**Background**

An operator of automated assembly and machine-tending cells runs its robots in two shifts and repairs its own equipment. It needs a small three-jaw pneumatic centric gripper that picks up round parts by their outside. The space above its fixtures is low, and some parts need air, fluid or a push rod through the middle of the gripper.

**Goals**

- 2.5 mm stroke per jaw, repeating within 0.01 mm.
- 460 N total grip at 6 bar on 20 mm fingers, for workpieces up to 1.7 kg.
- If the air fails, at least 120 N total grip remains.
- Fingers up to 54 mm long. Each jaw bears 250 N along the gripper's axis, and finger moments of 12 Nm in the stroke direction and 10 Nm across it.
- A clear 6 mm passage through the centre.
- 10 million cycles on the moving parts.
- The operator's workshop can replace seals and jaws.

**Constraints**

- At most 75 mm across with jaws open, 40 mm high without fingers, and 300 g.
- Filtered air at 4 to 6.5 bar from an external 5/2 valve; it must open at 4 bar.
- 5 to 90 °C, IP40, with a connection for purge air in dusty cells.
- Robot adapter: three M3 threads on a 44 mm circle, two 3 mm dowels on a 42.8 mm circle.
- Air through M5 side fittings, or without hoses through the adapter, whose O-ring seats lie on a 42 mm circle, 30 degrees apart.
- Fingers: two M2.5 screws 8 mm apart, with 4 mm centring sleeves. Front of the passage: M7 x 1.
- Position switches for 4 mm C-slots, 22 mm long, exchangeable with the gripper on the robot.
- 1,200 a year.

The maker is a precision automation firm with turning, milling, grinding, sheet work, moulding and assembly. It has suppliers for castings, forgings, eroding, heat treatment, coatings, springs and seals.

**Design reasoning**

**What the numbers ask for**

A 1.7 kg part weighs 16.7 N. At a friction of 0.1, 460 N of grip holds 46 N, or 2.8 times the weight, which leaves room for robot acceleration. The hard cases are the finger moments on a short guide, and the grip without air inside 40 mm of height. Heights below count from the finger faces, jaws closed.

**Design decisions**

1. **One piston and a ring wedge drive all three jaws.** The wedge surrounds the passage and carries three T-shaped hooks in slanted slots in the jaws. Rearward travel closes. The alternative is three bell cranks. Their tips would carry the force on a line, and each pivot would add play. A hook bears on faces.

2. **The slope is 40 degrees to the centre line.** A piston travel of 3.1 mm gives 3.1 x tan 40° = 2.60 mm at the jaw, and 2.5 mm after the hooks' play of 0.04 mm a face. At 30 degrees the piston would need 4.5 mm. The springs would then push with 307 N when open, leaving about 28 N to open with at 4 bar. At 50 degrees the grip would be 424 N before guide friction, under the target.

3. **The bore is 36 mm, and the springs help the air.**
   - The closing area, less the 17.5 mm hub hole, is 777 mm², or 466 N at 6 bar. Springs add 200 N and the seals take an estimated 45 N, leaving 621 N.
   - With a friction of 0.1 at the hooks, 621 / tan 45.7° = 606 N. Guide friction leaves an estimated 487 N on 20 mm fingers.
   - A 32 mm bore has 564 mm² and would end near 390 N.

4. **Six springs stand in pockets between the guides.** Each has 0.9 mm wire, a rate of 3.96 N/mm and a free length of 28.2 mm. At 19.8 mm it pushes with 33 N, at 16.7 mm with 46 N. Standing on the cylinder floor they would make the gripper 13.9 mm higher, about 50 mm in all. The pockets go down to 2.8 mm behind the finger faces and leave about 1.1 mm of wall to the guides.

5. **Each jaw runs on three ribs a side.**
   - The shortest rib keeps 17 mm of bearing with the jaw open.
   - The 10 Nm moment acts over 8.6 mm between the flanks. That is 1,160 N on 74 mm², or 16 MPa; a single rib would see 47 MPa.
   - The 12 Nm moment gives 6 x 12,000 / (17² x 8.8) = 28 MPa at the rib ends.
   - These figures need all ribs to bear, so tips and flanks share one play of 0.04 mm.
   - The housing is aluminium and the jaws are steel, so heat widens the slot more than the jaw. The rib spacing shifts by only 0.004 mm over 4.6 mm, well within the play, and the jaws do not bind at 90 °C.

6. **A fixed tube forms the passage.** It is drilled 6.1 mm and pressed into the lid with 0.025 to 0.055 mm of interference, meant to hold it when an M7 fitting is tightened; the torque this fit bears has yet to be calculated. The front cover also traps it. The piston slides along it on a seal but is guided by its rim and hub, which run closer.

7. **The piston stops metal to metal.** A boss on the lid ends the closing stroke, and a raised ring on the piston meets the cylinder floor when open. The ring keeps a gap for air under the piston. There is no room for cushions.

8. **Seals are standard rings.** Three nitrile X-rings of 1.78 mm cord, squeezed about 12 %, seal the sliding faces: two in the piston, one in the housing for the hub. Four O-rings seal the lid, the tube and the two air passages across the lid joint. Where port A enters the bore, a ball-shaped dimple keeps the edge away from the piston seal during fitting.

9. **Air and signals.**
   - Each M5 side port is crossed by a 2 mm drilling that leads to an M3 rear port. The user opens one pair and leaves the other plugged, so hoses are optional.
   - A third M3 port leads purge air into the wedge pocket.
   - Of the three magnets in the piston, two work the switches. The two C-slots are open sideways for 32 mm, so a 22 mm switch drops in and slides 10 mm with the gripper mounted. The only cables are the switches' own.

10. **The outside follows the interfaces.** The guide head is 65 mm across and supports the jaws almost to their ends. Behind it a 49.5 mm barrel holds the cylinder. The M5 ports lie in the barrel. Flats between the jaws give access to the mounting screws and switches. The front face also has three 3 mm holes with side windows and a shallow label seat.

**Making 1,200 a year**

- **Housing:** aluminium 7075-T6, turned from bar and milled. The guide grooves are milled, then sized by a short broach that runs out into the wedge pocket. Hard anodising gives the running surface. A casting would still need all these cuts.
- **Piston, lid and tube:** 7075-T6, turned so that seal surfaces and fits share a chucking, then anodised.
- **Jaws and wedge:** 16MnCr5, milled and case-hardened. Rib flanks and hooks are ground afterwards. The jaws' T-slots are broached before hardening, and the hook play takes up their movement.
- **Cover:** 1.5 mm stainless 304, laser-cut and countersunk.
- **Springs:** coiled, ground, shot-peened and preset.
- **Bought:** seals, screws, dowels, magnets and plugs, and the check valve that goes in the box.

**Assembly and service**

1. Press the lid dowel into the housing and fit the hub seal.
2. Slide the jaws in from outside, to 7.8 mm short of closed. Lower the wedge from the front; its hooks find the slots and draw the jaws in.
3. Drop in the springs. Fit the piston with its dowel, magnets and seals, hold it down in a fixture and screw the wedge to it.
4. Fit the tube's O-ring in the lid, press the tube in, fit the other O-rings and screw the lid on. Its dowel lies off the hole pattern, so it seats one way only.
5. Fit cover and plugs, then cycle, leak-test and measure the grip.

Service reverses this order. With the lid off, the wedge meets the housing after 0.3 mm, so the springs cannot throw the piston out. The tube stays in the lid.

**Check against the brief**

| Target | Verdict |
|---|---|
| Stroke 2.5 mm | Nominally 2.5 mm, with no reserve for tolerances, so the piston's 3.1 mm travel must grow before release; to be measured |
| Repeatability 0.01 mm | To be tested |
| Grip 460 N at 6 bar | Estimated 487 N; to be tested |
| Grip 120 N without air | Estimated 121 N; to be tested. Spring tolerance and relaxation at 90 °C can use up that 1 N, so stronger springs have to be worked out against the opening force at 4 bar. At a friction of 0.1 this holds 12 N, so a 1.7 kg part of 16.7 N would drop. A piloted check valve with a hand vent, in the closing line close to the gripper, therefore traps the air; its holding time has to be tested, and the trapped air let out by hand before service |
| Workpiece 1.7 kg | Met with air on if the grip is confirmed: 2.8 times its weight |
| 250 N, 12 and 10 Nm, 54 mm fingers | Not shown yet. Guides with each load alone: 28 MPa at most. All together give about 46 MPa; the pressure that the anodised grooves bear, and the bending of their lips, must be worked out, then tested. The 10 Nm alone puts 1,640 N, or 484 MPa, on each finger screw, so the instructions prescribe class 12.9; whether its preload keeps the joint closed under all loads is still to be calculated |
| 6 mm passage | Drilled 6.1 mm, an estimated 6.04 mm after anodising and pressing in; not assured until the drawing sets the bore's lower limit and a 6 mm gauge passes |
| 10 million cycles | To be tested, once the fatigue of hooks, wedge arms and wedge screws is worked out |
| Workshop repair | Met with a simple fixture to hold the piston, except for the tube's O-ring, which needs the tube pressed out. For that ring the maker sells a spare lid with tube and O-ring fitted, which costs more than a ring; the operator has still to be asked whether that will do |
| 75 mm across, 40 mm high | Met: 66.3 mm over the jaws' corners when open, 36 mm |
| 300 g | Estimated 260 g; to be weighed |
| Opens at 4 bar | 380 N of air less 273 N of springs and 45 N of seal friction leaves about 60 N; to be tested cold, with the check valve in the line |
| 5 to 90 °C, IP40 | To be tested |
| Purge, adapter, air, finger, M7 and switch interfaces | Met: M3 purge port; screws, dowels and air on 44, 42.8 and 42 mm circles, air ports 30° apart; M5 at the side; finger screws 8 mm apart in 4 mm seats; M7 x 1; 32 mm slots for 22 mm switches. The torque that the tube bears at its M7 thread is to be calculated, and the switching field tested |

**Weak spots accepted**

- The springs permit outside gripping only, and take nearly three quarters of the opening force at 4 bar.
- Spring life depends on the shot-peening: the estimated fatigue margin is 1.26 with it and about 1.0 without.
- Longer fingers load the guides more and lower the grip.
- The jaws run directly in the housing, so a worn guide means a new housing.

The check valve comes in the box with each gripper. It belongs in the air line, so the model that follows does not show it. It is bought with M5 threads, for 6.5 bar and 5 to 90 °C, and its pilot, fed from the opening line, must release 6.5 bar of trapped air at 4 bar. The instructions forbid gripping without it, because a part could fall. The gripper's release waits until a valve to this specification has passed the holding test.

design.py (build123d, millimetres) builds the pieces and their assembly, and ends with product, the parts list, where each made piece names the folder of its shop programs. Its other words: bodies: what moves as one, the first standing still; joins: how the copies of a body hold; joints: a tree, each at 0 in the pose drawn; stops: copies that meet at the end of a range; loops: pins that close a linkage; springs: their two ends; order: each copy with the way it comes from, and how far; show: about six seconds of the product at work; stands: false if it is held, hung or bolted down; mounted: what a wall, door or bench holds; along: threaded on before the wire is fixed; carries: the load of its use; yearly: how many are made in a year; spec: the ratings, loads, sizes and flows of such a product; aside: pushed off its place meanwhile; drives: what moves each axis; tools: tool points with their payload; tolerances: datums, sizes and fits that matter, by piece.

FILE: design.py
"""The jaws point down. Front is the jaw side (low z), rear is the robot side (high z).
All z sizes count from the finger faces, with the jaws closed."""
from math import asin, cos, degrees, pi, radians, sin, tan

from build123d import *


# Directions, in degrees about the centre line
JAW_ANGLES = (90, 210, 330)
FLAT_ANGLES = tuple((a + 180) % 360 for a in JAW_ANGLES)
PORT_SIDE = FLAT_ANGLES[0]
FAR_SIDE = JAW_ANGLES[0]

# Edge breaks
WIDE_EDGE = 0.5
EDGE = 0.3
SMALL_EDGE = 0.2

# Wedge gear: slope to the centre line, and travel, which leaves 2.5 at each jaw after the hooks' play
WEDGE_ANGLE = 40
PISTON_STROKE = 3.1
JAW_STROKE = PISTON_STROKE * tan(radians(WEDGE_ANGLE))

BODY_D = 65
BARREL_D = 49.5
FACE_Z = 1
STEP_Z = 11
SHOULDER_Z = 20
REAR_Z = 32
UPPER_FLAT = 27
LOWER_FLAT = 23.7
FLAT_CORNER_R = 1.5
STEP_ROOT_R = 0.2
BEVEL_H = 2.3
BEVEL_ANGLE = 41
BEVEL_END_R = 0.8
MOUNT_R = 22
MOUNT_D = 3.4  # ISO 273 clearance for the M3 mounting screws
MOUNT_RECESS_W = 6
PIN_R = 16.3
PIN_D = 3
PIN_DEPTH = 8
WINDOW_W = 1.6
WINDOW_L = 3.8
WINDOW_Z = 4
LABEL_AT = (13.1, -18.4)
LABEL_L = 9.2
LABEL_W = 3.3
LABEL_DEPTH = 0.2

# Multi-tooth guide
SLOT_W = 7.1
SLOT_FLOOR_Z = 9.8
GUIDE_START_R = 6
RIB_COUNT = 3
RIB_PITCH = 2.3
RIB_FIRST_Z = 3.9
RIB_ZS = tuple(RIB_FIRST_Z + i * RIB_PITCH for i in range(RIB_COUNT))
RIB_H = 1.5
FLANK_ANGLE = 15
GROOVE_MOUTH = 1.5
GUIDE_PLAY = 0.04  # alike at the tips and all twelve flanks, which are ground, so that all ribs bear; the coats take up 0.016
RIB_LEAD = 0.5  # lead-in at the ribs' inner ends, which go in first
CORE_PLAY = 0.1  # beside and under the jaw's core
RIB_ROOT_R = 0.5  # at the front ribs, which take the fingers' moment; the slot's lips are relieved for it

# Wedge pocket and cylinder
POCKET_D = 16.4
POCKET_STEP_Z = 6.5
HOOK_POCKET_W = 6
HOOK_POCKET_Z = 11.8
HUB_D = 17.5
HUB_SEAL_Z = 14.2
BORE_D = 36
FLOOR_Z = 16.7
RUN_PLAY = 0.1  # off the diameters of piston, hub and spigot; the anodising takes up 0.05 of it
TUBE_PLAY = 0.2  # rim and hub guide the piston; the tube only carries its seal
LEAD_L = 1.3  # lead-in for seals, 19 degrees; its mouth clears the fitted ring by 0.1 a side or more
LEAD_W = 0.45

# Nitrile seals and their grooves
X_CORD = 1.78  # moving X-rings, squeezed 12 %
X_GROOVE_W = 2.2
PISTON_GROOVE_D = 32.9  # for AS568-026, stretched 4.5 % so that it hugs the groove
HUB_GROOVE_D = 20.55  # for AS568-017
TUBE_GROOVE_D = 12.45  # for AS568-012
STATIC_CORD = 1.5  # O-rings on spigot and tube, squeezed 17 to 21 %
STATIC_GROOVE_W = 2
SPIGOT_GROOVE_D = 33.5
SEAT_GROOVE_D = 11.9
AIR_RING_D = 3  # O-rings across the lid joint, squeezed 20 %
AIR_RING_CORD = 1
AIR_SEAT_D = 5
AIR_SEAT_DEPTH = 0.8

# Side ports, M5 pneumatic: A opens, B closes
PORT_SPREAD = 15
PORT_A = PORT_SIDE + PORT_SPREAD
PORT_B = PORT_SIDE - PORT_SPREAD
PORT_Z = 26.1
PORT_THREAD = 5
PORT_SPOT_D = 9.2
PORT_SPOT_R = 24.4

# Air ways, M3 hose-free ports and M3 purge port
PORT_TAP_DEPTH = 4.5  # for M5 fittings with studs up to 4 mm on their sealing ring
PORT_DEPTH = 5.7
AIR_D = 2
AIR_R = 21
INLET_D = 1.6  # joins port A to the cylinder, behind the piston seal's track
INLET_Z = 27.3
DIMPLE_D = 8  # a ball sinks the inlet's mouth deeper than the seal's squeeze, so that the seal passes without meeting its edge
DIMPLE_DEPTH = 0.35
DIMPLE_R = (BORE_D - DIMPLE_D) / 2 + DIMPLE_DEPTH
REAR_PORT_THREAD = 3  # the rear face is flat round it: the adapter has the seat, 5 x 0.8, for an O-ring 3 x 1
SCALLOP_D = 10  # joins drilling B to the spring chamber
SCALLOP_W = 1.5
SCALLOP_R = 16.4
PURGE_THREAD = 3
PURGE_Z = 14
PURGE_TAP_DEPTH = 5
PURGE_END_R = 15
PURGE_LINK_R = 16.5
SET_SCREW_L = 3
PURGE_SCREW_SUNK = 0.5
REAR_SCREW_SUNK = 0.2

# 4 mm C-slots in the two far flats, open to the side over all their 32 mm. Drop-in switches, 2.8 wide and 22 long with a side
# lead, go in, slide 10 mm and are clamped through the mouth while the gripper stays on the robot
SWITCH_FLATS = FLAT_ANGLES[1:]
SWITCH_ANGLES = tuple(a + side * 16 for a, side in zip(SWITCH_FLATS, (1, -1)))
SWITCH_R = 22
SWITCH_D = 4.2
SWITCH_MOUTH = 3
SWITCH_END_Z = 4

SPRING_R = 14.2
SPRING_ANGLES = tuple(a + side * 19.5 for a in FLAT_ANGLES for side in (-1, 1))
SPRING_POCKET_D = 6.2
SPRING_FLOOR_Z = 2.8
# EN 10270-1 DH wire, ends ground, shot-peened and preset: 3.96 N/mm, 33 to 46 N and 730 to 1000 MPa on each stroke,
# a Goodman factor of 1.26 for unlimited life; solid at 14
SPRING_D = 5.9
SPRING_WIRE = 0.9
SPRING_COILS = 13.5
SPRING_FREE = 28.2

# Centre tube, its mouth
CLEAR_PASSAGE_D = 6
PASSAGE_D = 6.1  # as drilled; it stays clear after anodising and pressing in, and is the core of the thread
TUBE_NOSE_D = 8.3
TUBE_FRONT_Z = 0.8
TUBE_THREAD = 7  # M7 x 1

# Centre tube, its length
TUBE_D = 9.5
TUBE_THREAD_L = 8
TUBE_SHOULDER_Z = 2.2
TUBE_END_Z = 35
TUBE_PRESS = 0.04
TUBE_PRESS_BAND = [0, 0.015]  # in the lid's H7, so that even the loosest fit holds the tube when an M7 fitting is tightened
TUBE_PRESS_L = 9.5

# Rear lid, its rim
LID_T = 4
TOP_Z = REAR_Z + LID_T

# Rear lid: spigot, stop boss, screws and dowels
SPIGOT_Z = 27.7
LID_SEAL_Z = 29.9
BOSS_D = 17
TUBE_RING_Z = 27.2
TUBE_MOUTH_D = 9.7
LID_HOLE_R = 21.4
LID_SCREW_ANGLES = tuple(range(0, 360, 60))
LID_SCREW = 2.5
LID_SCREW_L = 6
LID_CLEAR_D = 2.9
LID_CBORE_D = 5  # DIN 74 Km, which also takes knurled heads
LID_CBORE_DEPTH = 2.7
LID_TAP_DEPTH = 6.3
LID_DRILL_DEPTH = 7.7
DOWEL_ANGLE = FAR_SIDE - 8  # off every hole pattern: a lid that is turned by one or more screws stands on the dowel
DOWEL_D = 2.5  # ISO 2338 m6, captive between two blind holes
DOWEL_L = 6
DOWEL_PROUD = 2
DOWEL_ROOM = 0.7
DOWEL_PRESS = 0.01  # P7 in the housing
DOWEL_SLIP = 0.05
LOCATE_D = 3  # H7 for the adapter's ISO 2338 dowels
LOCATE_ANGLES = JAW_ANGLES[1:]

# Front cover and its ISO 7046 screws
COVER_D = 28.4
COVER_FLAT = 13.9
COVER_Z = 0.5
COVER_T = 1.5
COVER_SEAT_Z = COVER_Z + COVER_T
COVER_SEAT_D = 28.8
COVER_HOLE_D = 8.8  # clears the tube by the laser's tolerance
COVER_SINK_D = 4.4
COVER_CLEAR_D = 2.4
COVER_SCREW_R = 10
COVER_SCREW = 2
COVER_SCREW_L = 4
COVER_SCREW_HEAD_D = 3.8
COVER_SCREW_RIM = 0.2
COVER_TAP_DEPTH = 3.3
COVER_DRILL_DEPTH = 4.2
CROSS_L = 2.3
CROSS_W = 0.6
CROSS_CORE_D = 1.5
CROSS_DEPTH = 1.1

# Wedge
WEDGE_Z = 5.3
WEDGE_REAR_Z = 11.5
WEDGE_D = 38
WEDGE_RING_D = 16
WEDGE_BORE_D = 9.7
WEDGE_ROOT_R = 2
WEDGE_FOOT_R = 9  # where the slope under the hook meets the front face
HOOK_W = 5
HOOK_T = 2.5
NECK_W = 2.6
NECK_L = 2.6
HOOK_PLAY = 0.04  # on each driving face; it takes up what the T-slot moves in the quench
HOOK_LEAD = 0.4  # on both sides of the hook's tip, whose point leads it in between the driving faces
HOOK_ROOM = 0.15  # beside the hook and its neck, over the wedge's foot, and as radius in the T-slot's corners
WEDGE_SCREW_R = (HUB_D + TUBE_D) / 4
WEDGE_SCREW = 2
WEDGE_SCREW_L = 6
WEDGE_CLEAR_D = 2.2
WEDGE_HEAD_W = 4.2
WEDGE_HEAD_Z = 7.5
WEDGE_NOTCH_W = 2.1  # for the hub's dowel, one between each two arms
WEDGE_NOTCH_Z = 8.5
WEDGE_CORNER_R = 0.5  # in the hub's seat and the notches, where the hardened arms and ring bend at each grip

# Piston. It works alike in all three positions in which it screws to the wedge
HUB_Z = 10.3
HUB_PILOT_D = 16.6  # passes freely through the hub seal, ahead of the lead-in
HUB_EDGE = WEDGE_CORNER_R  # the pilot's chamfer clears the radius in the wedge's seat
WEDGE_SEAT_D = HUB_PILOT_D + RUN_PLAY
HUB_DOWEL_D = 2  # ISO 2338 m6 in H7, captive over the wedge's notch; it lines the screw holes up with the wedge's
HUB_DOWEL_R = 6.5
HUB_DOWEL_PROUD = 1.5
STOP_D = 20.5
PISTON_STOP_Z = FLOOR_Z + PISTON_STROKE
PISTON_FRONT_Z = 20.3
PISTON_BACK_Z = 25.2
PISTON_RECESS_D = 18.4
PISTON_RIM_Z = 26.5
PISTON_SEAL_Z = 24.5
TUBE_SEAL_Z = 22.5
SPRING_SEAT_Z = 22.6
SPRING_FITTED = SPRING_SEAT_Z - SPRING_FLOOR_Z
HUB_TAP_DEPTH = 4
HUB_DRILL_DEPTH = 5.2
MAGNET_D = 5  # neodymium, grade H for 90 C, one under each flat; about 6 mT at the switches
MAGNET_H = 3
MAGNET_R = 13.1
MAGNET_POCKET_D = 5.1

# Base jaw
JAW_W = SLOT_W - 2 * CORE_PLAY
JAW_OVER_RIBS = SLOT_W + 2 * (RIB_H - GUIDE_PLAY)
JAW_H = SLOT_FLOOR_Z - CORE_PLAY
JAW_END_R = 30.2
JAW_STEP_R = 15.7
JAW_EDGE = 0.4
JAW_NOSE_Z = 2.2
JAW_NOSE_R = 8.6
FINGER_HOLE_RS = (19.3, 27.3)
FINGER_SEAT_D = 4  # for 4 mm centring sleeves
FINGER_SEAT_DEPTH = 2
FINGER_THREAD = 2.5  # M2.5
FINGER_TAP_DEPTH = 6.2
FINGER_DRILL_DEPTH = 7

# Port plugs
PLUG_D = 8
PLUG_H = 2.1
PLUG_KEY = 2.5
PLUG_L = 3.5  # the short thread of M5 pneumatic fittings
PLUG_RING_D = 7.6
PLUG_RING_BORE = 5.1
PLUG_RING_T = 0.5

# Metric threads and ISO 4762 heads
PITCH = {2: 0.4, 2.5: 0.45, 3: 0.5, 5: 0.8, 7: 1}
TAP_DRILL = {2: 1.6, 2.5: 2.05, 3: 2.5, 5: 4.2, 7: PASSAGE_D}
CAP_HEAD = {2: (3.8, 1.5), 2.5: (4.5, 2)}  # ISO 4762: head diameter and key
UPWARD = (Align.CENTER, Align.CENTER, Align.MIN)
OUTWARD = (Align.MIN, Align.CENTER)


def polar(r, angle, z=0):
    return (r * cos(radians(angle)), r * sin(radians(angle)), z)


def facing_front(r, angles, z):
    """Places on a circle, for holes that are drilled from the front."""
    return [Location(polar(r, a, z), (180, 0, 0)) for a in angles]


def facing_rear(r, angles, z):
    """Places on a circle, for holes that are drilled from the rear."""
    return [Location(polar(r, a, z)) for a in angles]


def facing_out(r, angle, z):
    """A plane whose normal points radially outward and whose y points to the rear."""
    return Plane(polar(r, angle, z), x_dir=polar(1, angle + 90), z_dir=polar(1, angle))


def slope_plane(offset):
    """A plane parallel to the slope of the hook on +X, offset outward from the wedge's foot."""
    a = radians(WEDGE_ANGLE)
    return Plane((WEDGE_FOOT_R, 0, WEDGE_Z), x_dir=(sin(a), 0, cos(a)), z_dir=(cos(a), 0, -sin(a))).offset(offset)


def groove_half(y):
    """Half the height of a guide groove, at y from the middle of the slot."""
    return GROOVE_MOUTH / 2 - (y - SLOT_W / 2) * tan(radians(FLANK_ANGLE))


def guide_outline(front_z, jaw=False):
    """Section (y, z) of the toothed slot, or of the jaw that runs in it."""
    root = JAW_W / 2 if jaw else SLOT_W / 2
    tip = SLOT_W / 2 + RIB_H - jaw * GUIDE_PLAY
    half = [(root, front_z)]
    for z in RIB_ZS:
        for y, way in ((root, -1), (tip, -1), (tip, 1), (root, 1)):
            half.append((y, z + way * (groove_half(y) - jaw * GUIDE_PLAY)))
    half.append((root, JAW_H if jaw else SLOT_FLOOR_Z))
    if not jaw:
        relief = RIB_ROOT_R / 2
        half[1:2] = [(root, RIB_FIRST_Z - groove_half(root) - relief), (root + relief, RIB_FIRST_Z - groove_half(root + relief))]
    return half + [(-y, z) for y, z in reversed(half)]


def groove(surface_r, floor_r, z, width):
    """Four corners of a seal groove in a turned outline, from front to rear."""
    return [(surface_r, z - width / 2), (floor_r, z - width / 2), (floor_r, z + width / 2), (surface_r, z + width / 2)]


def turned(outline):
    """An outline (r, z) as a face to revolve about Z."""
    with BuildSketch(Plane.XZ) as section:
        Polygon(*outline, align=None)
    return section.sketch


def drilled(d, depth, mouth=0):
    """A blind hole below z = 0, with a 140 degree point and a chamfered mouth."""
    top = [(d / 2, -mouth), (d / 2 + mouth, 0)] if mouth else [(d / 2, 0)]
    with BuildPart() as hole:
        revolve(turned([(0, 0), (0, -depth - d / 2 * tan(radians(20))), (d / 2, -depth), *top]), Axis.Z)
    return hole.part


def flat_pocket(d, depth, mouth, corner_r=0):
    """A round, flat-bottomed pocket below z = 0, with a chamfered mouth."""
    with BuildPart() as pocket:
        revolve(turned([(0, 0), (0, -depth), (d / 2, -depth), (d / 2, -mouth), (d / 2 + mouth, 0)]), Axis.Z)
        if corner_r:
            fillet(pocket.edges().filter_by(GeomType.CIRCLE).sort_by(Axis.Z)[0], corner_r)
    return pocket.part


def tapped(size, tap_depth, drill_depth):
    """A blind tapped hole below z = 0."""
    with BuildPart() as hole:
        add(drilled(TAP_DRILL[size], drill_depth))
        Cylinder(size / 2, tap_depth, align=(Align.CENTER, Align.CENTER, Align.MAX))
    return hole.part


def head_outline(flat):
    """The guide head in plan: a circle with three flats, their corners rounded."""
    with BuildSketch() as plan:
        Circle(BODY_D / 2)
        with PolarLocations(flat, 3, PORT_SIDE):
            Rectangle(BODY_D, BODY_D, align=OUTWARD, mode=Mode.SUBTRACT)
        corners = [v for line in plan.edges().filter_by(GeomType.LINE) for v in line.vertices()]
        fillet(corners, FLAT_CORNER_R)
    return plan.sketch


def edge_break(r, z, width, height, length):
    """A prism that bevels the straight edge at radius r on +X; height is negative on a rear edge."""
    with BuildPart() as prism:
        with BuildSketch(Plane.XZ):
            Polygon((r - 2 * width, z - height), (r + width, z - height), (r + width, z + 2 * height), align=None)
        extrude(amount=length / 2, both=True)
    return prism.part


def step_cut(plan, top):
    """What is milled away inside a plan, from the front up to a floor with rounded roots."""
    with BuildPart() as cut:
        extrude(plan, amount=top)
        fillet(cut.edges().group_by(Axis.Z)[-1], STEP_ROOT_R)
    return cut.part


def guide_mouth():
    """The lead-in round the mouth of the guide on +X; each half stands on a chord of the rim."""
    lean = asin((SLOT_W / 2 + RIB_H) / BODY_D)
    chord_r = BODY_D / 2 * cos(lean) - SMALL_EDGE
    half = [(0, 0), *[(y, z) for y, z in guide_outline(0) if y > 0], (0, SLOT_FLOOR_Z)]
    with BuildPart() as mouth:
        with BuildSketch(facing_out(chord_r, degrees(lean), 0)):
            Polygon(*[(y / cos(lean) - chord_r * tan(lean), z) for y, z in half], align=None)
        extrude(amount=2 * SMALL_EDGE, taper=-45)
        mirror(about=Plane.XZ)
    return mouth.part


def make_housing():
    body, barrel, bore, hub, pocket, seat = (size / 2 for size in (BODY_D, BARREL_D, BORE_D, HUB_D, POCKET_D, COVER_SEAT_D))
    with BuildPart() as housing:
        # Turned blank: cover seat, wedge pocket, hub bore with its seal groove, cylinder
        revolve(turned([
            (seat, COVER_SEAT_Z), (pocket + EDGE, COVER_SEAT_Z), (pocket, COVER_SEAT_Z + EDGE), (pocket, POCKET_STEP_Z), (hub, POCKET_STEP_Z),
            *groove(hub, HUB_GROOVE_D / 2, HUB_SEAL_Z, X_GROOVE_W),
            (hub, FLOOR_Z - EDGE), (hub + EDGE, FLOOR_Z), (bore, FLOOR_Z), (bore, REAR_Z - LEAD_L), (bore + LEAD_W, REAR_Z),
            (barrel - SMALL_EDGE, REAR_Z), (barrel, REAR_Z - SMALL_EDGE), (barrel, SHOULDER_Z),
            (body - EDGE, SHOULDER_Z), (body, SHOULDER_Z - EDGE), (body, FACE_Z + WIDE_EDGE), (body - WIDE_EDGE, FACE_Z),
            (seat + SMALL_EDGE, FACE_Z), (seat, FACE_Z + SMALL_EDGE)]), Axis.Z)

        # Stepped flats with their bevels
        for flat, top in ((UPPER_FLAT, TOP_Z), (LOWER_FLAT, STEP_Z)):
            with BuildSketch(mode=Mode.PRIVATE) as outside:
                Circle(BODY_D)
                add(head_outline(flat), mode=Mode.SUBTRACT)
            add(step_cut(outside.sketch, top), mode=Mode.SUBTRACT)
        with PolarLocations(0, 3, PORT_SIDE):
            add(edge_break(LOWER_FLAT, FACE_Z, BEVEL_H * tan(radians(BEVEL_ANGLE)), BEVEL_H, BODY_D), mode=Mode.SUBTRACT)
        fillet([e for e in housing.edges().filter_by(GeomType.ELLIPSE) if e.center().Z < FACE_Z + BEVEL_H], BEVEL_END_R)
        with PolarLocations(0, 3, PORT_SIDE):
            add(edge_break(UPPER_FLAT, STEP_Z, EDGE, EDGE, BODY_D), mode=Mode.SUBTRACT)
            add(edge_break(UPPER_FLAT, SHOULDER_Z, EDGE, -EDGE, BODY_D), mode=Mode.SUBTRACT)

        # Toothed guides with chamfered mouths, and room for the hooks under them
        mouth = SLOT_W / 2
        for angle in JAW_ANGLES:
            with BuildSketch(facing_out(GUIDE_START_R, angle, 0)):
                Polygon(*guide_outline(0), align=None)
                Polygon((-mouth - 2 * EDGE, FACE_Z - EDGE), (mouth + 2 * EDGE, FACE_Z - EDGE),
                        (mouth, FACE_Z + EDGE), (-mouth, FACE_Z + EDGE), align=None)
            extrude(amount=body, mode=Mode.SUBTRACT)
        with PolarLocations(0, 3, FAR_SIDE):
            add(guide_mouth(), mode=Mode.SUBTRACT)
        with BuildSketch():
            with PolarLocations(WEDGE_D / 4, 3, FAR_SIDE):
                SlotCenterToCenter(WEDGE_D / 2, HOOK_POCKET_W)
        extrude(amount=HOOK_POCKET_Z, mode=Mode.SUBTRACT)

        # Mounting holes in open recesses
        with BuildSketch():
            with PolarLocations(MOUNT_R + MOUNT_RECESS_W / 2, 3, PORT_SIDE):
                SlotCenterToCenter(MOUNT_RECESS_W, MOUNT_RECESS_W)
            with PolarLocations(LOWER_FLAT - SMALL_EDGE, 3, PORT_SIDE):
                Trapezoid(MOUNT_RECESS_W + 4 * SMALL_EDGE, 2 * SMALL_EDGE, 45, rotation=90, align=(Align.CENTER, Align.MAX))
        extrude(amount=STEP_Z, mode=Mode.SUBTRACT)
        with Locations(*facing_front(MOUNT_R, FLAT_ANGLES, FACE_Z)):
            CounterSinkHole(MOUNT_RECESS_W / 2, MOUNT_RECESS_W / 2 + SMALL_EDGE, SMALL_EDGE, 90)
        with Locations(*facing_front(MOUNT_R, FLAT_ANGLES, STEP_Z)):
            add(drilled(MOUNT_D, REAR_Z, SMALL_EDGE), mode=Mode.SUBTRACT)

        # Front face: pressure-piece holes and their windows, cover threads, label seat
        with Locations(*facing_front(PIN_R, FLAT_ANGLES, FACE_Z)):
            add(drilled(PIN_D, PIN_DEPTH, SMALL_EDGE / 2), mode=Mode.SUBTRACT)
        for angle in FLAT_ANGLES:
            with BuildSketch(facing_out(PIN_R, angle, WINDOW_Z)):
                SlotOverall(WINDOW_L, WINDOW_W, rotation=90)
            extrude(amount=MOUNT_R - PIN_R, mode=Mode.SUBTRACT)
            for rise in (0, WINDOW_W / 2):
                with BuildSketch(facing_out(MOUNT_R - MOUNT_RECESS_W / 2 - SMALL_EDGE + rise, angle, WINDOW_Z)):
                    SlotOverall(WINDOW_L + 2 * rise, WINDOW_W + 2 * rise, rotation=90)
            loft(mode=Mode.SUBTRACT)
        with Locations(*facing_front(COVER_SCREW_R, FLAT_ANGLES, COVER_SEAT_Z)):
            add(tapped(COVER_SCREW, COVER_TAP_DEPTH, COVER_DRILL_DEPTH), mode=Mode.SUBTRACT)
        with BuildSketch(Plane.XY.offset(FACE_Z)):
            with Locations(LABEL_AT):
                SlotOverall(LABEL_L, LABEL_W)
        extrude(amount=LABEL_DEPTH, mode=Mode.SUBTRACT)

        # Rear: spring pockets, lid threads, dowel hole, switch slots
        with Locations(*facing_rear(SPRING_R, SPRING_ANGLES, FLOOR_Z)):
            add(flat_pocket(SPRING_POCKET_D, FLOOR_Z - SPRING_FLOOR_Z, EDGE), mode=Mode.SUBTRACT)
        with Locations(*facing_rear(LID_HOLE_R, LID_SCREW_ANGLES, REAR_Z)):
            add(tapped(LID_SCREW, LID_TAP_DEPTH, LID_DRILL_DEPTH), mode=Mode.SUBTRACT)
        with Locations(polar(LID_HOLE_R, DOWEL_ANGLE, REAR_Z)):
            add(drilled(DOWEL_D - DOWEL_PRESS, DOWEL_L - DOWEL_PROUD + DOWEL_ROOM, EDGE), mode=Mode.SUBTRACT)
        add(switch_slots(), mode=Mode.SUBTRACT)

        # Side ports; A opens behind the piston, B runs on to the spring chamber
        for angle, end_z in ((PORT_A, PORT_Z), (PORT_B, FLOOR_Z)):
            with Locations(facing_out(PORT_SPOT_R, angle, PORT_Z)):
                Cylinder(PORT_SPOT_D / 2, PLUG_H, align=UPWARD, mode=Mode.SUBTRACT)
                Hole(PORT_THREAD / 2, PORT_TAP_DEPTH)
                Hole(TAP_DRILL[PORT_THREAD] / 2, PORT_DEPTH)
            with Locations(polar(AIR_R, angle, REAR_Z)):
                add(drilled(AIR_D, REAR_Z - end_z), mode=Mode.SUBTRACT)
        with Locations(facing_out(PORT_SPOT_R, PORT_A, INLET_Z)):
            Hole(INLET_D / 2, PORT_SPOT_R - SCALLOP_R)
        with Locations(polar(DIMPLE_R, PORT_A, INLET_Z)):
            Sphere(DIMPLE_D / 2, mode=Mode.SUBTRACT)
        with Locations(polar(SCALLOP_R, PORT_B, FLOOR_Z)):
            Cylinder(SCALLOP_D / 2, SCALLOP_W, align=UPWARD, mode=Mode.SUBTRACT)

        # Purge port into the wedge pocket
        with Locations(facing_out(body, FAR_SIDE, PURGE_Z)):
            add(tapped(PURGE_THREAD, PURGE_TAP_DEPTH, body - PURGE_END_R), mode=Mode.SUBTRACT)
        with Locations(*facing_front(PURGE_LINK_R, [FAR_SIDE], HOOK_POCKET_Z)):
            add(drilled(AIR_D, PURGE_Z - HOOK_POCKET_Z), mode=Mode.SUBTRACT)
    return housing.part


def switch_slots():
    """The two C-slots through housing and lid; their mouths open square to the flats."""
    with BuildPart() as slots:
        for angle, flat in zip(SWITCH_ANGLES, SWITCH_FLATS):
            end = polar(SWITCH_R, angle, SWITCH_END_Z)
            with Locations(end):
                Cylinder(SWITCH_D / 2, TOP_Z, align=UPWARD)
            with BuildSketch(Plane(end, x_dir=(0, 0, 1), z_dir=polar(1, flat))):
                SlotOverall(TOP_Z, SWITCH_MOUTH, align=OUTWARD)
            extrude(amount=BODY_D / 2 - SWITCH_R)
    return slots.part


def make_rear_lid():
    rim, spigot, seat, mouth, stop = BARREL_D / 2, (BORE_D - RUN_PLAY) / 2, TUBE_D / 2, TUBE_MOUTH_D / 2, BOSS_D / 2
    with BuildPart() as lid:
        # The boss is the piston's rear stop, and holds the tube behind its O-ring
        revolve(turned([
            (mouth + EDGE, PISTON_BACK_Z), (mouth, PISTON_BACK_Z + EDGE), (mouth, TUBE_RING_Z - STATIC_GROOVE_W / 2),
            *groove(seat, SEAT_GROOVE_D / 2, TUBE_RING_Z, STATIC_GROOVE_W)[1:],
            (seat, TUBE_END_Z), (PASSAGE_D / 2, TUBE_END_Z), (PASSAGE_D / 2, TOP_Z - EDGE), (PASSAGE_D / 2 + EDGE, TOP_Z),
            (rim - SMALL_EDGE, TOP_Z), (rim, TOP_Z - SMALL_EDGE), (rim, REAR_Z + WIDE_EDGE), (rim - WIDE_EDGE, REAR_Z), (spigot, REAR_Z),
            *reversed(groove(spigot, SPIGOT_GROOVE_D / 2, LID_SEAL_Z, STATIC_GROOVE_W)),
            (spigot, SPIGOT_Z + EDGE), (spigot - EDGE, SPIGOT_Z), (stop, SPIGOT_Z), (stop, PISTON_BACK_Z)]), Axis.Z)
        with Locations(*facing_rear(LID_HOLE_R, LID_SCREW_ANGLES, TOP_Z)):
            CounterBoreHole(LID_CLEAR_D / 2, LID_CBORE_D / 2, LID_CBORE_DEPTH, LID_T)
        for r, angles, d in ((MOUNT_R, FLAT_ANGLES, MOUNT_D), (LID_HOLE_R, LOCATE_ANGLES, LOCATE_D)):
            with Locations(*facing_rear(r, angles, TOP_Z)):
                CounterSinkHole(d / 2, d / 2 + SMALL_EDGE, LID_T, 90)
        with Locations(*facing_front(LID_HOLE_R, [DOWEL_ANGLE], REAR_Z)):
            add(drilled(DOWEL_D + DOWEL_SLIP, DOWEL_PROUD + DOWEL_ROOM, EDGE), mode=Mode.SUBTRACT)
        # Hose-free ports, with seats for the O-rings of the lid joint
        with Locations(*facing_rear(AIR_R, (PORT_A, PORT_B), REAR_Z)):
            Cylinder(REAR_PORT_THREAD / 2, LID_T, align=UPWARD, mode=Mode.SUBTRACT)
            Cylinder(AIR_SEAT_D / 2, AIR_SEAT_DEPTH, align=UPWARD, mode=Mode.SUBTRACT)
        add(switch_slots(), mode=Mode.SUBTRACT)
    return lid.part


def make_piston():
    rim, hub, bore, stop = (BORE_D - RUN_PLAY) / 2, (HUB_D - RUN_PLAY) / 2, TUBE_D / 2, STOP_D / 2
    pilot, recess = HUB_PILOT_D / 2, PISTON_RECESS_D / 2
    with BuildPart() as piston:
        # The raised ring round the hub is the front stop, and lets the air under the piston; the recess meets the lid's boss
        revolve(turned([
            (bore + EDGE, HUB_Z), (bore, HUB_Z + EDGE), *groove(bore, TUBE_GROOVE_D / 2, TUBE_SEAL_Z, X_GROOVE_W),
            (bore, PISTON_BACK_Z - EDGE), (bore + EDGE, PISTON_BACK_Z), (recess, PISTON_BACK_Z), (recess, PISTON_RIM_Z),
            (rim - SMALL_EDGE, PISTON_RIM_Z), (rim, PISTON_RIM_Z - SMALL_EDGE),
            *reversed(groove(rim, PISTON_GROOVE_D / 2, PISTON_SEAL_Z, X_GROOVE_W)),
            (rim, PISTON_FRONT_Z + SMALL_EDGE), (rim - SMALL_EDGE, PISTON_FRONT_Z), (stop, PISTON_FRONT_Z), (stop, PISTON_STOP_Z),
            (hub, PISTON_STOP_Z), (hub, WEDGE_REAR_Z + LEAD_L), (pilot, WEDGE_REAR_Z),
            (pilot, HUB_Z + HUB_EDGE), (pilot - HUB_EDGE, HUB_Z)]), Axis.Z)
        with Locations(*facing_front(SPRING_R, SPRING_ANGLES, PISTON_FRONT_Z)):
            add(flat_pocket(SPRING_POCKET_D, SPRING_SEAT_Z - PISTON_FRONT_Z, SMALL_EDGE), mode=Mode.SUBTRACT)
        with Locations(*facing_front(WEDGE_SCREW_R, JAW_ANGLES, HUB_Z)):
            add(tapped(WEDGE_SCREW, HUB_TAP_DEPTH, HUB_DRILL_DEPTH), mode=Mode.SUBTRACT)
        with Locations(*facing_front(HUB_DOWEL_R, [PORT_SIDE], HUB_Z)):
            add(drilled(HUB_DOWEL_D, DOWEL_L - HUB_DOWEL_PROUD + DOWEL_ROOM, SMALL_EDGE), mode=Mode.SUBTRACT)
        with Locations(*facing_rear(MAGNET_R, FLAT_ANGLES, PISTON_RIM_Z)):
            add(flat_pocket(MAGNET_POCKET_D, MAGNET_H, EDGE), mode=Mode.SUBTRACT)
    return piston.part


def hook_cuts():
    """What is milled off an arm on +X to leave its T-shaped hook."""
    with BuildPart() as cuts:
        with BuildSketch(slope_plane(NECK_L + HOOK_T)):
            Rectangle(WEDGE_D, 2 * HOOK_W)
        extrude(amount=WEDGE_RING_D / 2)
        with BuildSketch(slope_plane(0)):
            Rectangle(WEDGE_D, 2 * HOOK_W)
            Rectangle(WEDGE_D, NECK_W, mode=Mode.SUBTRACT)
        extrude(amount=NECK_L)
    return cuts.part


def wedge_outline():
    """The wedge in plan: a ring with three arms."""
    with BuildSketch() as plan:
        Circle(WEDGE_RING_D / 2)
        with PolarLocations(0, 3):
            Rectangle(WEDGE_D, HOOK_W, align=OUTWARD)
        fillet([v for v in plan.vertices() if Vector(v).length < WEDGE_D / 2], WEDGE_ROOT_R)
        Circle(WEDGE_D / 2, mode=Mode.INTERSECT)
        chamfer([v for v in plan.vertices() if Vector(v).length > WEDGE_D / 2 - HOOK_LEAD and abs(v.Y) > HOOK_LEAD], HOOK_LEAD)
    return plan.sketch


def make_wedge():
    with BuildPart() as wedge:
        with BuildSketch(Plane.XY.offset(WEDGE_Z)):
            add(wedge_outline())
            Circle(WEDGE_BORE_D / 2, mode=Mode.SUBTRACT)
        extrude(amount=WEDGE_REAR_Z - WEDGE_Z)
        with PolarLocations(0, 3):
            add(hook_cuts(), mode=Mode.SUBTRACT)
        # The arms reach past the ring and centre the piston's hub between them
        with Locations((0, 0, WEDGE_REAR_Z)):
            add(flat_pocket(WEDGE_SEAT_D, WEDGE_REAR_Z - HUB_Z, SMALL_EDGE, WEDGE_CORNER_R), mode=Mode.SUBTRACT)
        for angle in FLAT_ANGLES:
            with BuildSketch(facing_out(0, angle - FAR_SIDE, WEDGE_NOTCH_Z)):
                RectangleRounded(WEDGE_NOTCH_W, WEDGE_REAR_Z, WEDGE_CORNER_R, align=(Align.CENTER, Align.MIN))
            extrude(amount=WEDGE_RING_D, mode=Mode.SUBTRACT)
        with BuildSketch(Plane.XY.offset(WEDGE_Z)):
            with PolarLocations(WEDGE_SCREW_R / 2, 3):
                SlotCenterToCenter(WEDGE_SCREW_R, WEDGE_HEAD_W)
        extrude(amount=WEDGE_HEAD_Z - WEDGE_Z, mode=Mode.SUBTRACT)
        with PolarLocations(WEDGE_SCREW_R, 3):
            Cylinder(WEDGE_CLEAR_D / 2, WEDGE_REAR_Z, align=UPWARD, mode=Mode.SUBTRACT)
    return wedge.part


def make_base_jaw():
    with BuildPart() as jaw:
        with BuildSketch(Plane.YZ.offset(JAW_NOSE_R)) as section:
            Polygon(*guide_outline(0, jaw=True), align=None)
            fillet(section.vertices().group_by(Axis.Y)[1], RIB_ROOT_R)
        extrude(amount=JAW_END_R - JAW_NOSE_R)
        # Both ends of the ribs are chamfered
        with BuildSketch() as plan:
            with Locations((JAW_NOSE_R, 0)):
                Rectangle(JAW_END_R - JAW_NOSE_R, JAW_OVER_RIBS, align=OUTWARD)
            chamfer(plan.vertices().group_by(Axis.X)[0], RIB_LEAD)
            chamfer(plan.vertices().group_by(Axis.X)[-1], EDGE)
        extrude(amount=JAW_H, mode=Mode.INTERSECT)
        # The nose steps down to pass under the cover
        with BuildSketch(Plane.XZ):
            RectangleRounded(2 * JAW_STEP_R, 2 * JAW_NOSE_Z, RIB_ROOT_R)
        extrude(amount=SLOT_W, both=True, mode=Mode.SUBTRACT)
        chamfer(jaw.faces().sort_by(Axis.Z)[0].edges(), JAW_EDGE)
        # Slanted nose with a lead-in for the ribs that end on it, and the T-slot for the hook
        with BuildSketch(slope_plane(HOOK_ROOM)):
            Rectangle(WEDGE_D, WEDGE_D)
        extrude(amount=-WEDGE_RING_D / 2, mode=Mode.SUBTRACT)
        nose = slope_plane(HOOK_ROOM)
        for side in (-1, 1):
            with Locations(Plane(nose.origin, x_dir=side * nose.y_dir, z_dir=nose.z_dir)):
                add(edge_break(JAW_OVER_RIBS / 2, 0, RIB_LEAD, RIB_LEAD, WEDGE_D), mode=Mode.SUBTRACT)
        with BuildSketch(slope_plane(0)):
            Rectangle(WEDGE_D, NECK_W + 2 * HOOK_ROOM)
        extrude(amount=NECK_L, mode=Mode.SUBTRACT)
        middle = slope_plane(NECK_L + HOOK_T / 2)
        with BuildSketch(Plane(middle.origin, x_dir=middle.y_dir, z_dir=middle.x_dir)):
            RectangleRounded(HOOK_W + 2 * HOOK_ROOM, HOOK_T + 2 * HOOK_PLAY, HOOK_ROOM)
        extrude(amount=WEDGE_D / 2, both=True, mode=Mode.SUBTRACT)
        # Finger threads under their sleeve seats
        with Locations(*[Location((r, 0, 0), (180, 0, 0)) for r in FINGER_HOLE_RS]):
            CounterSinkHole(FINGER_SEAT_D / 2, FINGER_SEAT_D / 2 + SMALL_EDGE, FINGER_SEAT_DEPTH, 90)
            add(tapped(FINGER_THREAD, FINGER_TAP_DEPTH, FINGER_DRILL_DEPTH), mode=Mode.SUBTRACT)
    return jaw.part


def make_centre_tube():
    track, press, nose, bore = (TUBE_D - TUBE_PLAY) / 2, (TUBE_D + TUBE_PRESS) / 2, TUBE_NOSE_D / 2, PASSAGE_D / 2
    with BuildPart() as tube:
        revolve(turned([
            (TUBE_THREAD / 2, TUBE_FRONT_Z + EDGE), (TUBE_THREAD / 2 + EDGE, TUBE_FRONT_Z), (nose, TUBE_FRONT_Z),
            (nose, TUBE_SHOULDER_Z), (track, TUBE_SHOULDER_Z + LEAD_L),
            (track, TUBE_END_Z - TUBE_PRESS_L - EDGE), (press, TUBE_END_Z - TUBE_PRESS_L), (press, TUBE_END_Z - LEAD_L),
            (press - LEAD_W, TUBE_END_Z), (bore, TUBE_END_Z), (bore, TUBE_FRONT_Z + TUBE_THREAD_L),
            (TUBE_THREAD / 2, TUBE_FRONT_Z + TUBE_THREAD_L)]), Axis.Z)
    return tube.part


def make_front_cover():
    with BuildPart() as cover:
        with BuildSketch():
            Circle(COVER_D / 2)
            with PolarLocations(COVER_FLAT, 3, FAR_SIDE):
                Rectangle(COVER_D, COVER_D, align=OUTWARD, mode=Mode.SUBTRACT)
            Circle(COVER_HOLE_D / 2, mode=Mode.SUBTRACT)
        extrude(amount=COVER_T)
        with Locations(*facing_front(COVER_SCREW_R, FLAT_ANGLES, 0)):
            CounterSinkHole(COVER_CLEAR_D / 2, COVER_SINK_D / 2, COVER_T, 90)
    return cover.part


def sleeve(outer_d, inner_d, height):
    with BuildPart() as ring:
        with BuildSketch():
            Circle(outer_d / 2)
            Circle(inner_d / 2, mode=Mode.SUBTRACT)
        extrude(amount=height)
    return ring.part


def make_spring():
    return sleeve(SPRING_D, SPRING_D - 2 * SPRING_WIRE, SPRING_FITTED)


def x_ring(inner_d, outer_d, cord):
    """A four-lobed seal in the middle of the gland between two diameters."""
    lobe = cord / 5
    with BuildPart() as ring:
        with BuildSketch(Plane.XZ):
            with Locations(((inner_d + outer_d) / 4, 0)):
                Rectangle(cord - lobe, cord - lobe)
                with GridLocations(cord - 2 * lobe, cord - 2 * lobe, 2, 2):
                    Circle(lobe)
        revolve(axis=Axis.Z)
    return ring.part


def o_ring(inner_d, cord):
    with BuildPart() as ring:
        Torus((inner_d + cord) / 2, cord / 2)
    return ring.part


def hex_socket(key, z):
    with BuildSketch(Plane.XY.offset(z)) as socket:
        RegularPolygon(key / 2, 6, major_radius=False)
    return socket.sketch


def cap_screw(size, length):
    head_d, key = CAP_HEAD[size]
    with BuildPart() as screw:
        Cylinder(head_d / 2, size, align=UPWARD)
        Cylinder(size / 2, length, align=(Align.CENTER, Align.CENTER, Align.MAX))
        chamfer([screw.edges().filter_by(GeomType.CIRCLE).sort_by(Axis.Z)[i] for i in (0, -1)], size / 10)
        extrude(hex_socket(key, size), amount=-0.55 * size, mode=Mode.SUBTRACT)
    return screw.part


def make_cover_screw():
    shank, head = COVER_SCREW / 2, COVER_SCREW_HEAD_D / 2
    with BuildPart() as screw:
        revolve(turned([
            (0, 0), (0, -COVER_SCREW_L), (shank - SMALL_EDGE, -COVER_SCREW_L), (shank, SMALL_EDGE - COVER_SCREW_L),
            (shank, shank - head - COVER_SCREW_RIM), (head, -COVER_SCREW_RIM), (head, 0)]), Axis.Z)
        # Cross recess, size 0
        for plane in (Plane.XZ, Plane.YZ):
            with BuildSketch(plane):
                Trapezoid(CROSS_L, CROSS_DEPTH, 55, rotation=180, align=(Align.CENTER, Align.MIN))
            extrude(amount=CROSS_W / 2, both=True, mode=Mode.SUBTRACT)
        Cone(CROSS_W / 2, CROSS_CORE_D / 2, CROSS_DEPTH, align=(Align.CENTER, Align.CENTER, Align.MAX), mode=Mode.SUBTRACT)
    return screw.part


def make_port_plug():
    with BuildPart() as plug:
        Cylinder(PLUG_D / 2, PLUG_H, align=UPWARD)
        Cylinder(PORT_THREAD / 2, PLUG_L, align=(Align.CENTER, Align.CENTER, Align.MAX))
        chamfer(plug.edges().filter_by(GeomType.CIRCLE).sort_by(Axis.Z)[0], PITCH[PORT_THREAD] / 2)
        fillet(plug.edges().filter_by(GeomType.CIRCLE).sort_by(Axis.Z)[-1], EDGE)
        extrude(hex_socket(PLUG_KEY, PLUG_H), amount=-PLUG_KEY, mode=Mode.SUBTRACT)
        with Locations((0, 0, PLUG_H)):
            CounterSinkHole(PLUG_KEY / 2 - SMALL_EDGE, PLUG_KEY / 2 + EDGE, PLUG_KEY, 90)
    return plug.part


def set_screw(size):
    with BuildPart() as screw:
        Cylinder(size / 2, SET_SCREW_L, align=(Align.CENTER, Align.CENTER, Align.MAX))
        chamfer(screw.edges().filter_by(GeomType.CIRCLE).sort_by(Axis.Z)[0], EDGE)
        extrude(hex_socket(size / 2, 0), amount=-0.4 * SET_SCREW_L, mode=Mode.SUBTRACT)
    return screw.part


def pin(d, length):
    with BuildPart() as rod:
        Cylinder(d / 2, length, align=UPWARD)
        chamfer(rod.edges().filter_by(GeomType.CIRCLE), SMALL_EDGE)
    return rod.part

if __name__ == "__main__":
    jaw, spring, plug, cover_screw = make_base_jaw(), make_spring(), make_port_plug(), make_cover_screw()
    lid_screw, wedge_screw = cap_screw(LID_SCREW, LID_SCREW_L), cap_screw(WEDGE_SCREW, WEDGE_SCREW_L)
    magnet, air_ring = pin(MAGNET_D, MAGNET_H), o_ring(AIR_RING_D, AIR_RING_CORD)
    plug_ring, rear_screw = sleeve(PLUG_RING_D, PLUG_RING_BORE, PLUG_RING_T), set_screw(REAR_PORT_THREAD)
    ports = [facing_out(PORT_SPOT_R, a, PORT_Z).location for a in (PORT_A, PORT_B)]
    cover_screw_z = COVER_Z + (COVER_SINK_D - COVER_SCREW_HEAD_D) / 2 - COVER_SCREW_RIM
    assembly = Compound(children=[
        Location() * make_housing(),  # Housing-1
        Location() * make_rear_lid(),  # Rear lid-1
        Location() * make_centre_tube(),  # Centre tube-1
        Location((0, 0, COVER_Z)) * make_front_cover(),  # Front cover-1
        Location() * make_piston(),  # Piston-1
        Location((0, 0, 0), FAR_SIDE) * make_wedge(),  # Wedge-1
        *[Location((0, 0, 0), a) * jaw for a in JAW_ANGLES],  # Base jaw
        *[place * spring for place in facing_rear(SPRING_R, SPRING_ANGLES, SPRING_FLOOR_Z)],  # Spring
        *[place * magnet for place in facing_rear(MAGNET_R, FLAT_ANGLES, PISTON_RIM_Z - MAGNET_H)],  # Magnet
        Location(polar(HUB_DOWEL_R, PORT_SIDE, HUB_Z - HUB_DOWEL_PROUD)) * pin(HUB_DOWEL_D, DOWEL_L),  # Hub dowel-1
        Location((0, 0, PISTON_SEAL_Z)) * x_ring(PISTON_GROOVE_D, BORE_D, X_CORD),  # Piston seal-1
        Location((0, 0, HUB_SEAL_Z)) * x_ring(HUB_D - RUN_PLAY, HUB_GROOVE_D, X_CORD),  # Hub seal-1
        Location((0, 0, TUBE_SEAL_Z)) * x_ring(TUBE_D - TUBE_PLAY, TUBE_GROOVE_D, X_CORD),  # Tube seal-1
        Location((0, 0, LID_SEAL_Z)) * o_ring(SPIGOT_GROOVE_D, STATIC_CORD),  # Lid O-ring-1
        Location((0, 0, TUBE_RING_Z)) * o_ring(TUBE_D, STATIC_CORD),  # Tube O-ring-1
        *[place * air_ring for place in facing_rear(AIR_R, (PORT_A, PORT_B), REAR_Z + AIR_SEAT_DEPTH / 2)],  # Air O-ring
        Location(polar(LID_HOLE_R, DOWEL_ANGLE, REAR_Z + DOWEL_PROUD - DOWEL_L)) * pin(DOWEL_D, DOWEL_L),  # Lid dowel-1
        *[place * lid_screw for place in facing_rear(LID_HOLE_R, LID_SCREW_ANGLES, TOP_Z - LID_CBORE_DEPTH)],  # Lid screw
        *[place * wedge_screw for place in facing_front(WEDGE_SCREW_R, JAW_ANGLES, WEDGE_HEAD_Z)],  # Wedge screw
        *[place * cover_screw for place in facing_front(COVER_SCREW_R, FLAT_ANGLES, cover_screw_z)],  # Cover screw
        *[place * plug_ring for place in ports],  # Plug ring
        *[place * Pos(0, 0, PLUG_RING_T) * plug for place in ports],  # Port plug
        facing_out(BODY_D / 2 - PURGE_SCREW_SUNK, FAR_SIDE, PURGE_Z).location * set_screw(PURGE_THREAD),  # Purge screw-1
        *[place * rear_screw for place in facing_rear(AIR_R, (PORT_A, PORT_B), TOP_Z - REAR_SCREW_SUNK)],  # Rear port screw
    ])


def copies(name, count):
    return [f"{name}-{i + 1}" for i in range(count)]


def male_thread(size, start, end):
    return [{"male": True, "d": size, "pitch": PITCH[size], "from": [0, 0, start], "to": [0, 0, end]}]


FRONT, REAR = [0, 0, -1], [0, 0, 1]
JAWS = [(f"jaw {i + 1}", f"Base jaw-{i + 1}", a) for i, a in enumerate(JAW_ANGLES)]
HOOK_MIDDLE_R = WEDGE_FOOT_R + (NECK_L + HOOK_T / 2) / cos(radians(WEDGE_ANGLE))
JAWS_OUT = WEDGE_D / 2 - JAW_NOSE_R + SMALL_EDGE
CLOSING_AREA = pi / 4 * (BORE_D ** 2 - HUB_D ** 2)
AIR_FORCE = CLOSING_AREA / 10  # newtons a bar
FINGER_L = 54  # the longest finger
TUBE_SEAT = polar((TUBE_D + TUBE_PRESS) / 2, 0, TUBE_END_Z - TUBE_PRESS_L / 2)
ALUMINIUM = {"material": "aluminium 7075-T6", "finish": "#b9ab90 anodised aluminium"}
STAINLESS = {"material": "stainless steel 304", "finish": "#eceaea stainless steel"}
CASE_STEEL = "case-hardening steel 16MnCr5"
NITRILE = {"material": "rubber NBR", "finish": "black rubber"}

product = {
    "name": "Three-jaw pneumatic centric gripper with centre bore",
    "yearly": 1200,
    "pieces": {
        "Housing": {"folder": "housing", **ALUMINIUM},
        "Rear lid": {"folder": "rear_lid", **ALUMINIUM},
        "Centre tube": {"folder": "centre_tube", **ALUMINIUM},
        "Piston": {"folder": "piston", **ALUMINIUM},
        "Front cover": {"folder": "front_cover", **STAINLESS},
        "Wedge": {"folder": "wedge", "material": CASE_STEEL, "finish": "steel"},
        "Base jaw": {"folder": "base_jaw", "material": CASE_STEEL, "finish": "#85868b phosphated steel"},
        "Spring": {"folder": "spring", "material": "spring steel", "finish": "steel"},
        "Magnet": {"bought": f"MAGNET {MAGNET_D}x{MAGNET_H}"},
        "Piston seal": {"bought": "X-ring 31.47x1.78 NBR", **NITRILE},
        "Hub seal": {"bought": "X-ring 17.17x1.78 NBR", **NITRILE},
        "Tube seal": {"bought": "X-ring 9.25x1.78 NBR", **NITRILE},
        "Lid O-ring": {"bought": f"ORING {SPIGOT_GROOVE_D}x{STATIC_CORD}", **NITRILE},
        "Tube O-ring": {"bought": f"ORING {TUBE_D}x{STATIC_CORD}", **NITRILE},
        "Air O-ring": {"bought": f"ORING {AIR_RING_D}x{AIR_RING_CORD}", **NITRILE},
        "Lid dowel": {"bought": f"ISO2338 {DOWEL_D}x{DOWEL_L}"},
        "Hub dowel": {"bought": f"ISO2338 {HUB_DOWEL_D}x{DOWEL_L}"},
        "Lid screw": {"bought": f"ISO4762 M{LID_SCREW}x{LID_SCREW_L}"},
        "Wedge screw": {"bought": f"ISO4762 M{WEDGE_SCREW}x{WEDGE_SCREW_L}"},
        "Cover screw": {"bought": f"ISO 7046 cross-recessed countersunk screw M{COVER_SCREW}x{COVER_SCREW_L}",
                        **STAINLESS, "threads": male_thread(COVER_SCREW, -CROSS_DEPTH, -COVER_SCREW_L)},
        "Plug ring": {"bought": "sealing ring for M5 fittings", "material": "PA6", "finish": "dark grey plastic"},
        "Port plug": {"bought": "blanking plug M5 with hexagon socket, nickel-plated", "material": "brass C360",
                      "finish": "#f3f1f1 nickel", "threads": male_thread(PORT_THREAD, 0, -PLUG_L)},
        "Purge screw": {"bought": f"ISO4026 M{PURGE_THREAD}x{SET_SCREW_L}"},
        "Rear port screw": {"bought": f"ISO4026 M{REAR_PORT_THREAD}x{SET_SCREW_L}"},
    },
    "bodies": {
        "housing": ["Housing-1"],
        "piston": ["Piston-1", "Wedge-1", "Piston seal-1", "Tube seal-1", "Hub dowel-1", *copies("Magnet", 3), *copies("Wedge screw", 3)],
        **{body: [copy] for body, copy, _ in JAWS},
    },
    "joins": [
        ["Centre tube-1", "Rear lid-1", "press"],
        ["Lid dowel-1", "Housing-1", "press"],
        ["Hub dowel-1", "Piston-1", "press"],
        *[[copy, "Piston-1", "glue"] for copy in copies("Magnet", 3)],
        # Medium-strength threadlocker, which a key still undoes
        *[[copy, "Piston-1", "glue"] for copy in copies("Wedge screw", 3)],
        *[[copy, "Rear lid-1", "glue"] for copy in copies("Rear port screw", 2)],
        *[[copy, "Housing-1", "glue"] for copy in ("Purge screw-1", *copies("Lid screw", 6), *copies("Cover screw", 3))],
    ],
    "tolerances": {"Centre tube": {"features": [{"at": TUBE_SEAT, "size": TUBE_PRESS_BAND, "ra": 0.8}]}},
    # 0 is closed; the piston opens the jaws as it goes to the front
    "joints": [
        {"name": "piston", "type": "slide", "on": "housing", "moves": "piston", "at": [0, 0, PISTON_SEAL_Z],
         "axis": REAR, "range": [-PISTON_STROKE, 0]},
        *[{"name": body, "type": "slide", "on": "housing", "moves": body, "at": polar(FINGER_HOLE_RS[0], a, RIB_ZS[1]),
           "axis": polar(-1, a), "range": [-JAW_STROKE, 0]} for body, _, a in JAWS],
    ],
    "stops": [
        {"joint": "piston", "at": 0, "between": ["Piston-1", "Rear lid-1"]},
        {"joint": "piston", "at": -PISTON_STROKE, "between": ["Piston-1", "Housing-1"]},
    ],
    # Each hook runs in the slanted T-slot of its jaw
    "loops": [{"between": [body, "piston"], "type": "slot", "at": polar(HOOK_MIDDLE_R, a, WEDGE_Z), "axis": polar(1, a + 90),
               "along": polar(sin(radians(WEDGE_ANGLE)), a, cos(radians(WEDGE_ANGLE)))} for body, _, a in JAWS],
    "springs": [{"copy": copy, "from": ["housing", polar(SPRING_R, a, SPRING_FLOOR_Z)], "to": ["piston", polar(SPRING_R, a, SPRING_SEAT_Z)]}
                for copy, a in zip(copies("Spring", 6), SPRING_ANGLES)],
    # Supply: filtered air at 4 to 6.5 bar from a 5/2 valve; no board and no wire. As delivered all ports are shut: the user takes
    # out the two side plugs for M5 fittings, or the two rear set screws for a hose-free adapter.
    # Closing at 6 bar: 466 N of air and 200 N of springs, less 45 N at the seals, give 487 N on 20 mm fingers at a friction
    # of 0.1; the springs alone give 121 N. Opening only releases the work: against 273 N of springs and the seals, 62 N are
    # left at the end of the stroke at 4 bar, and 252 N at 6 bar. The ratings are those of the closing side
    "drives": [{"joint": "piston", "by": ["Housing-1", "Piston-1"], "rated": round(6 * AIR_FORCE), "peak": round(6.5 * AIR_FORCE), "speed": 150}],
    "tools": [{"on": "Housing-1", "at": [0, 0, -20], "payload_kg": 1.7}],
    "order": [
        {"put": ["Housing-1"]},
        {"put": ["Lid dowel-1"], "from": REAR, "travel": 10},
        {"put": ["Hub seal-1"], "from": REAR, "travel": 25},
        *[{"put": [copy], "from": polar(1, a), "travel": 30} for _, copy, a in JAWS],
        # The jaws are set 7.8 mm out, where the hooks' points find the T-slots within 1 mm either way, and the wedge then draws
        # them in along its slope; two moves here
        {"put": ["Wedge-1"], "from": FRONT, "travel": 15, "aside": {copy: polar(JAWS_OUT, a) for _, copy, a in JAWS}},
        {"put": copies("Spring", 6), "from": REAR, "travel": 32},
        {"group": "piston", "steps": [
            {"put": ["Piston-1"]},
            {"put": ["Hub dowel-1"], "from": FRONT, "travel": 8},
            {"put": copies("Magnet", 3), "from": REAR, "travel": 8},
            {"put": ["Piston seal-1"], "from": REAR, "travel": 8},
            {"put": ["Tube seal-1"], "from": REAR, "travel": 8},
        ]},
        # The free springs find their seats at the cylinder's mouth, in view and before a seal drags, and steer the dowel into
        # a notch of the wedge. A fixture holds the piston down until the wedge is screwed on
        {"put": ["@piston"], "from": REAR, "travel": 25},
        {"put": copies("Wedge screw", 3), "from": FRONT, "travel": 18},
        {"group": "lid", "steps": [
            {"put": ["Rear lid-1"]},
            {"put": ["Tube O-ring-1"], "from": FRONT, "travel": 8},
            {"put": ["Centre tube-1"], "from": FRONT, "travel": 10},
            {"put": ["Lid O-ring-1"], "from": FRONT, "travel": 32},
            {"put": copies("Air O-ring", 2), "from": FRONT, "travel": 8},
        ]},
        {"put": ["@lid"], "from": REAR, "travel": 35},
        {"put": copies("Lid screw", 6), "from": REAR, "travel": 12},
        {"put": ["Front cover-1"], "from": FRONT, "travel": 6},
        {"put": copies("Cover screw", 3), "from": FRONT, "travel": 8},
        *[{"put": [f"{name}-{i + 1}"], "from": polar(1, a), "travel": 10}
          for i, a in enumerate((PORT_A, PORT_B)) for name in ("Plug ring", "Port plug")],
        {"put": ["Purge screw-1"], "from": polar(1, FAR_SIDE), "travel": 6},
        {"put": copies("Rear port screw", 2), "from": REAR, "travel": 6},
    ],
    "show": [{"move": {"piston": to}, "seconds": 1} for to in (-PISTON_STROKE, 0) * 3],
    "carries": [{"on": [copy], "newtons": 250} for _, copy, _ in JAWS],
    "spec": {
        "size": [BODY_D, None, TOP_Z],
        "grams": 260,
        "ip": 40,
        "mates": [["Housing-1", f"PCD {2 * MOUNT_R}"], ["Rear lid-1", "M3"], ["Housing-1", "M5"], ["Base jaw-1", "M2.5"], ["Centre tube-1", "M7"]],
        # The 460 N are the sum over all three jaws, on the closing stroke, where the springs push with the air
        "work": [{"drive": "piston", "by": "fluid", "out": "jaw 1", "travel": 2.5, "newtons": 460, "rated": round(6 * AIR_FORCE)}],
        "loads": [{"in": "Housing-1", "bar": 6.5},
                  *[{"on": copy, "newtons": 167, "way": polar(1, a), "at": polar(FINGER_HOLE_RS[0], a)} for _, copy, a in JAWS],
                  # The guide's rated moments, 12 Nm along the jaw and 10 Nm across it, at the tip of the longest finger
                  *[{"on": "Base jaw-1", "newtons": round(1000 * moment / FINGER_L), "way": polar(1, FAR_SIDE + turn),
                     "at": polar(FINGER_HOLE_RS[0], FAR_SIDE, -FINGER_L)} for moment, turn in ((12, 0), (10, 90))]],
        "flows": [
            {"of": "air", "bar": 6.5, "in": polar(AIR_R - 1, PORT_A, PORT_Z), "out": polar(SPRING_R, 0, (PISTON_RIM_Z + SPIGOT_Z) / 2), "bore": 1.2},
            {"of": "air", "bar": 6.5, "in": polar(AIR_R - 1, PORT_B, PORT_Z), "out": polar(SPRING_R, FAR_SIDE, FLOOR_Z + 0.3), "bore": 1.2},
            {"of": "air", "bar": 0, "in": [0, 0, TOP_Z - 0.5], "out": [0, 0, TUBE_FRONT_Z + 0.5], "bore": CLEAR_PASSAGE_D},
        ],
    },
    "stands": False,
    "mounted": ["Rear lid-1"],  # three M3 screws clamp housing and lid together to the robot's adapter
}
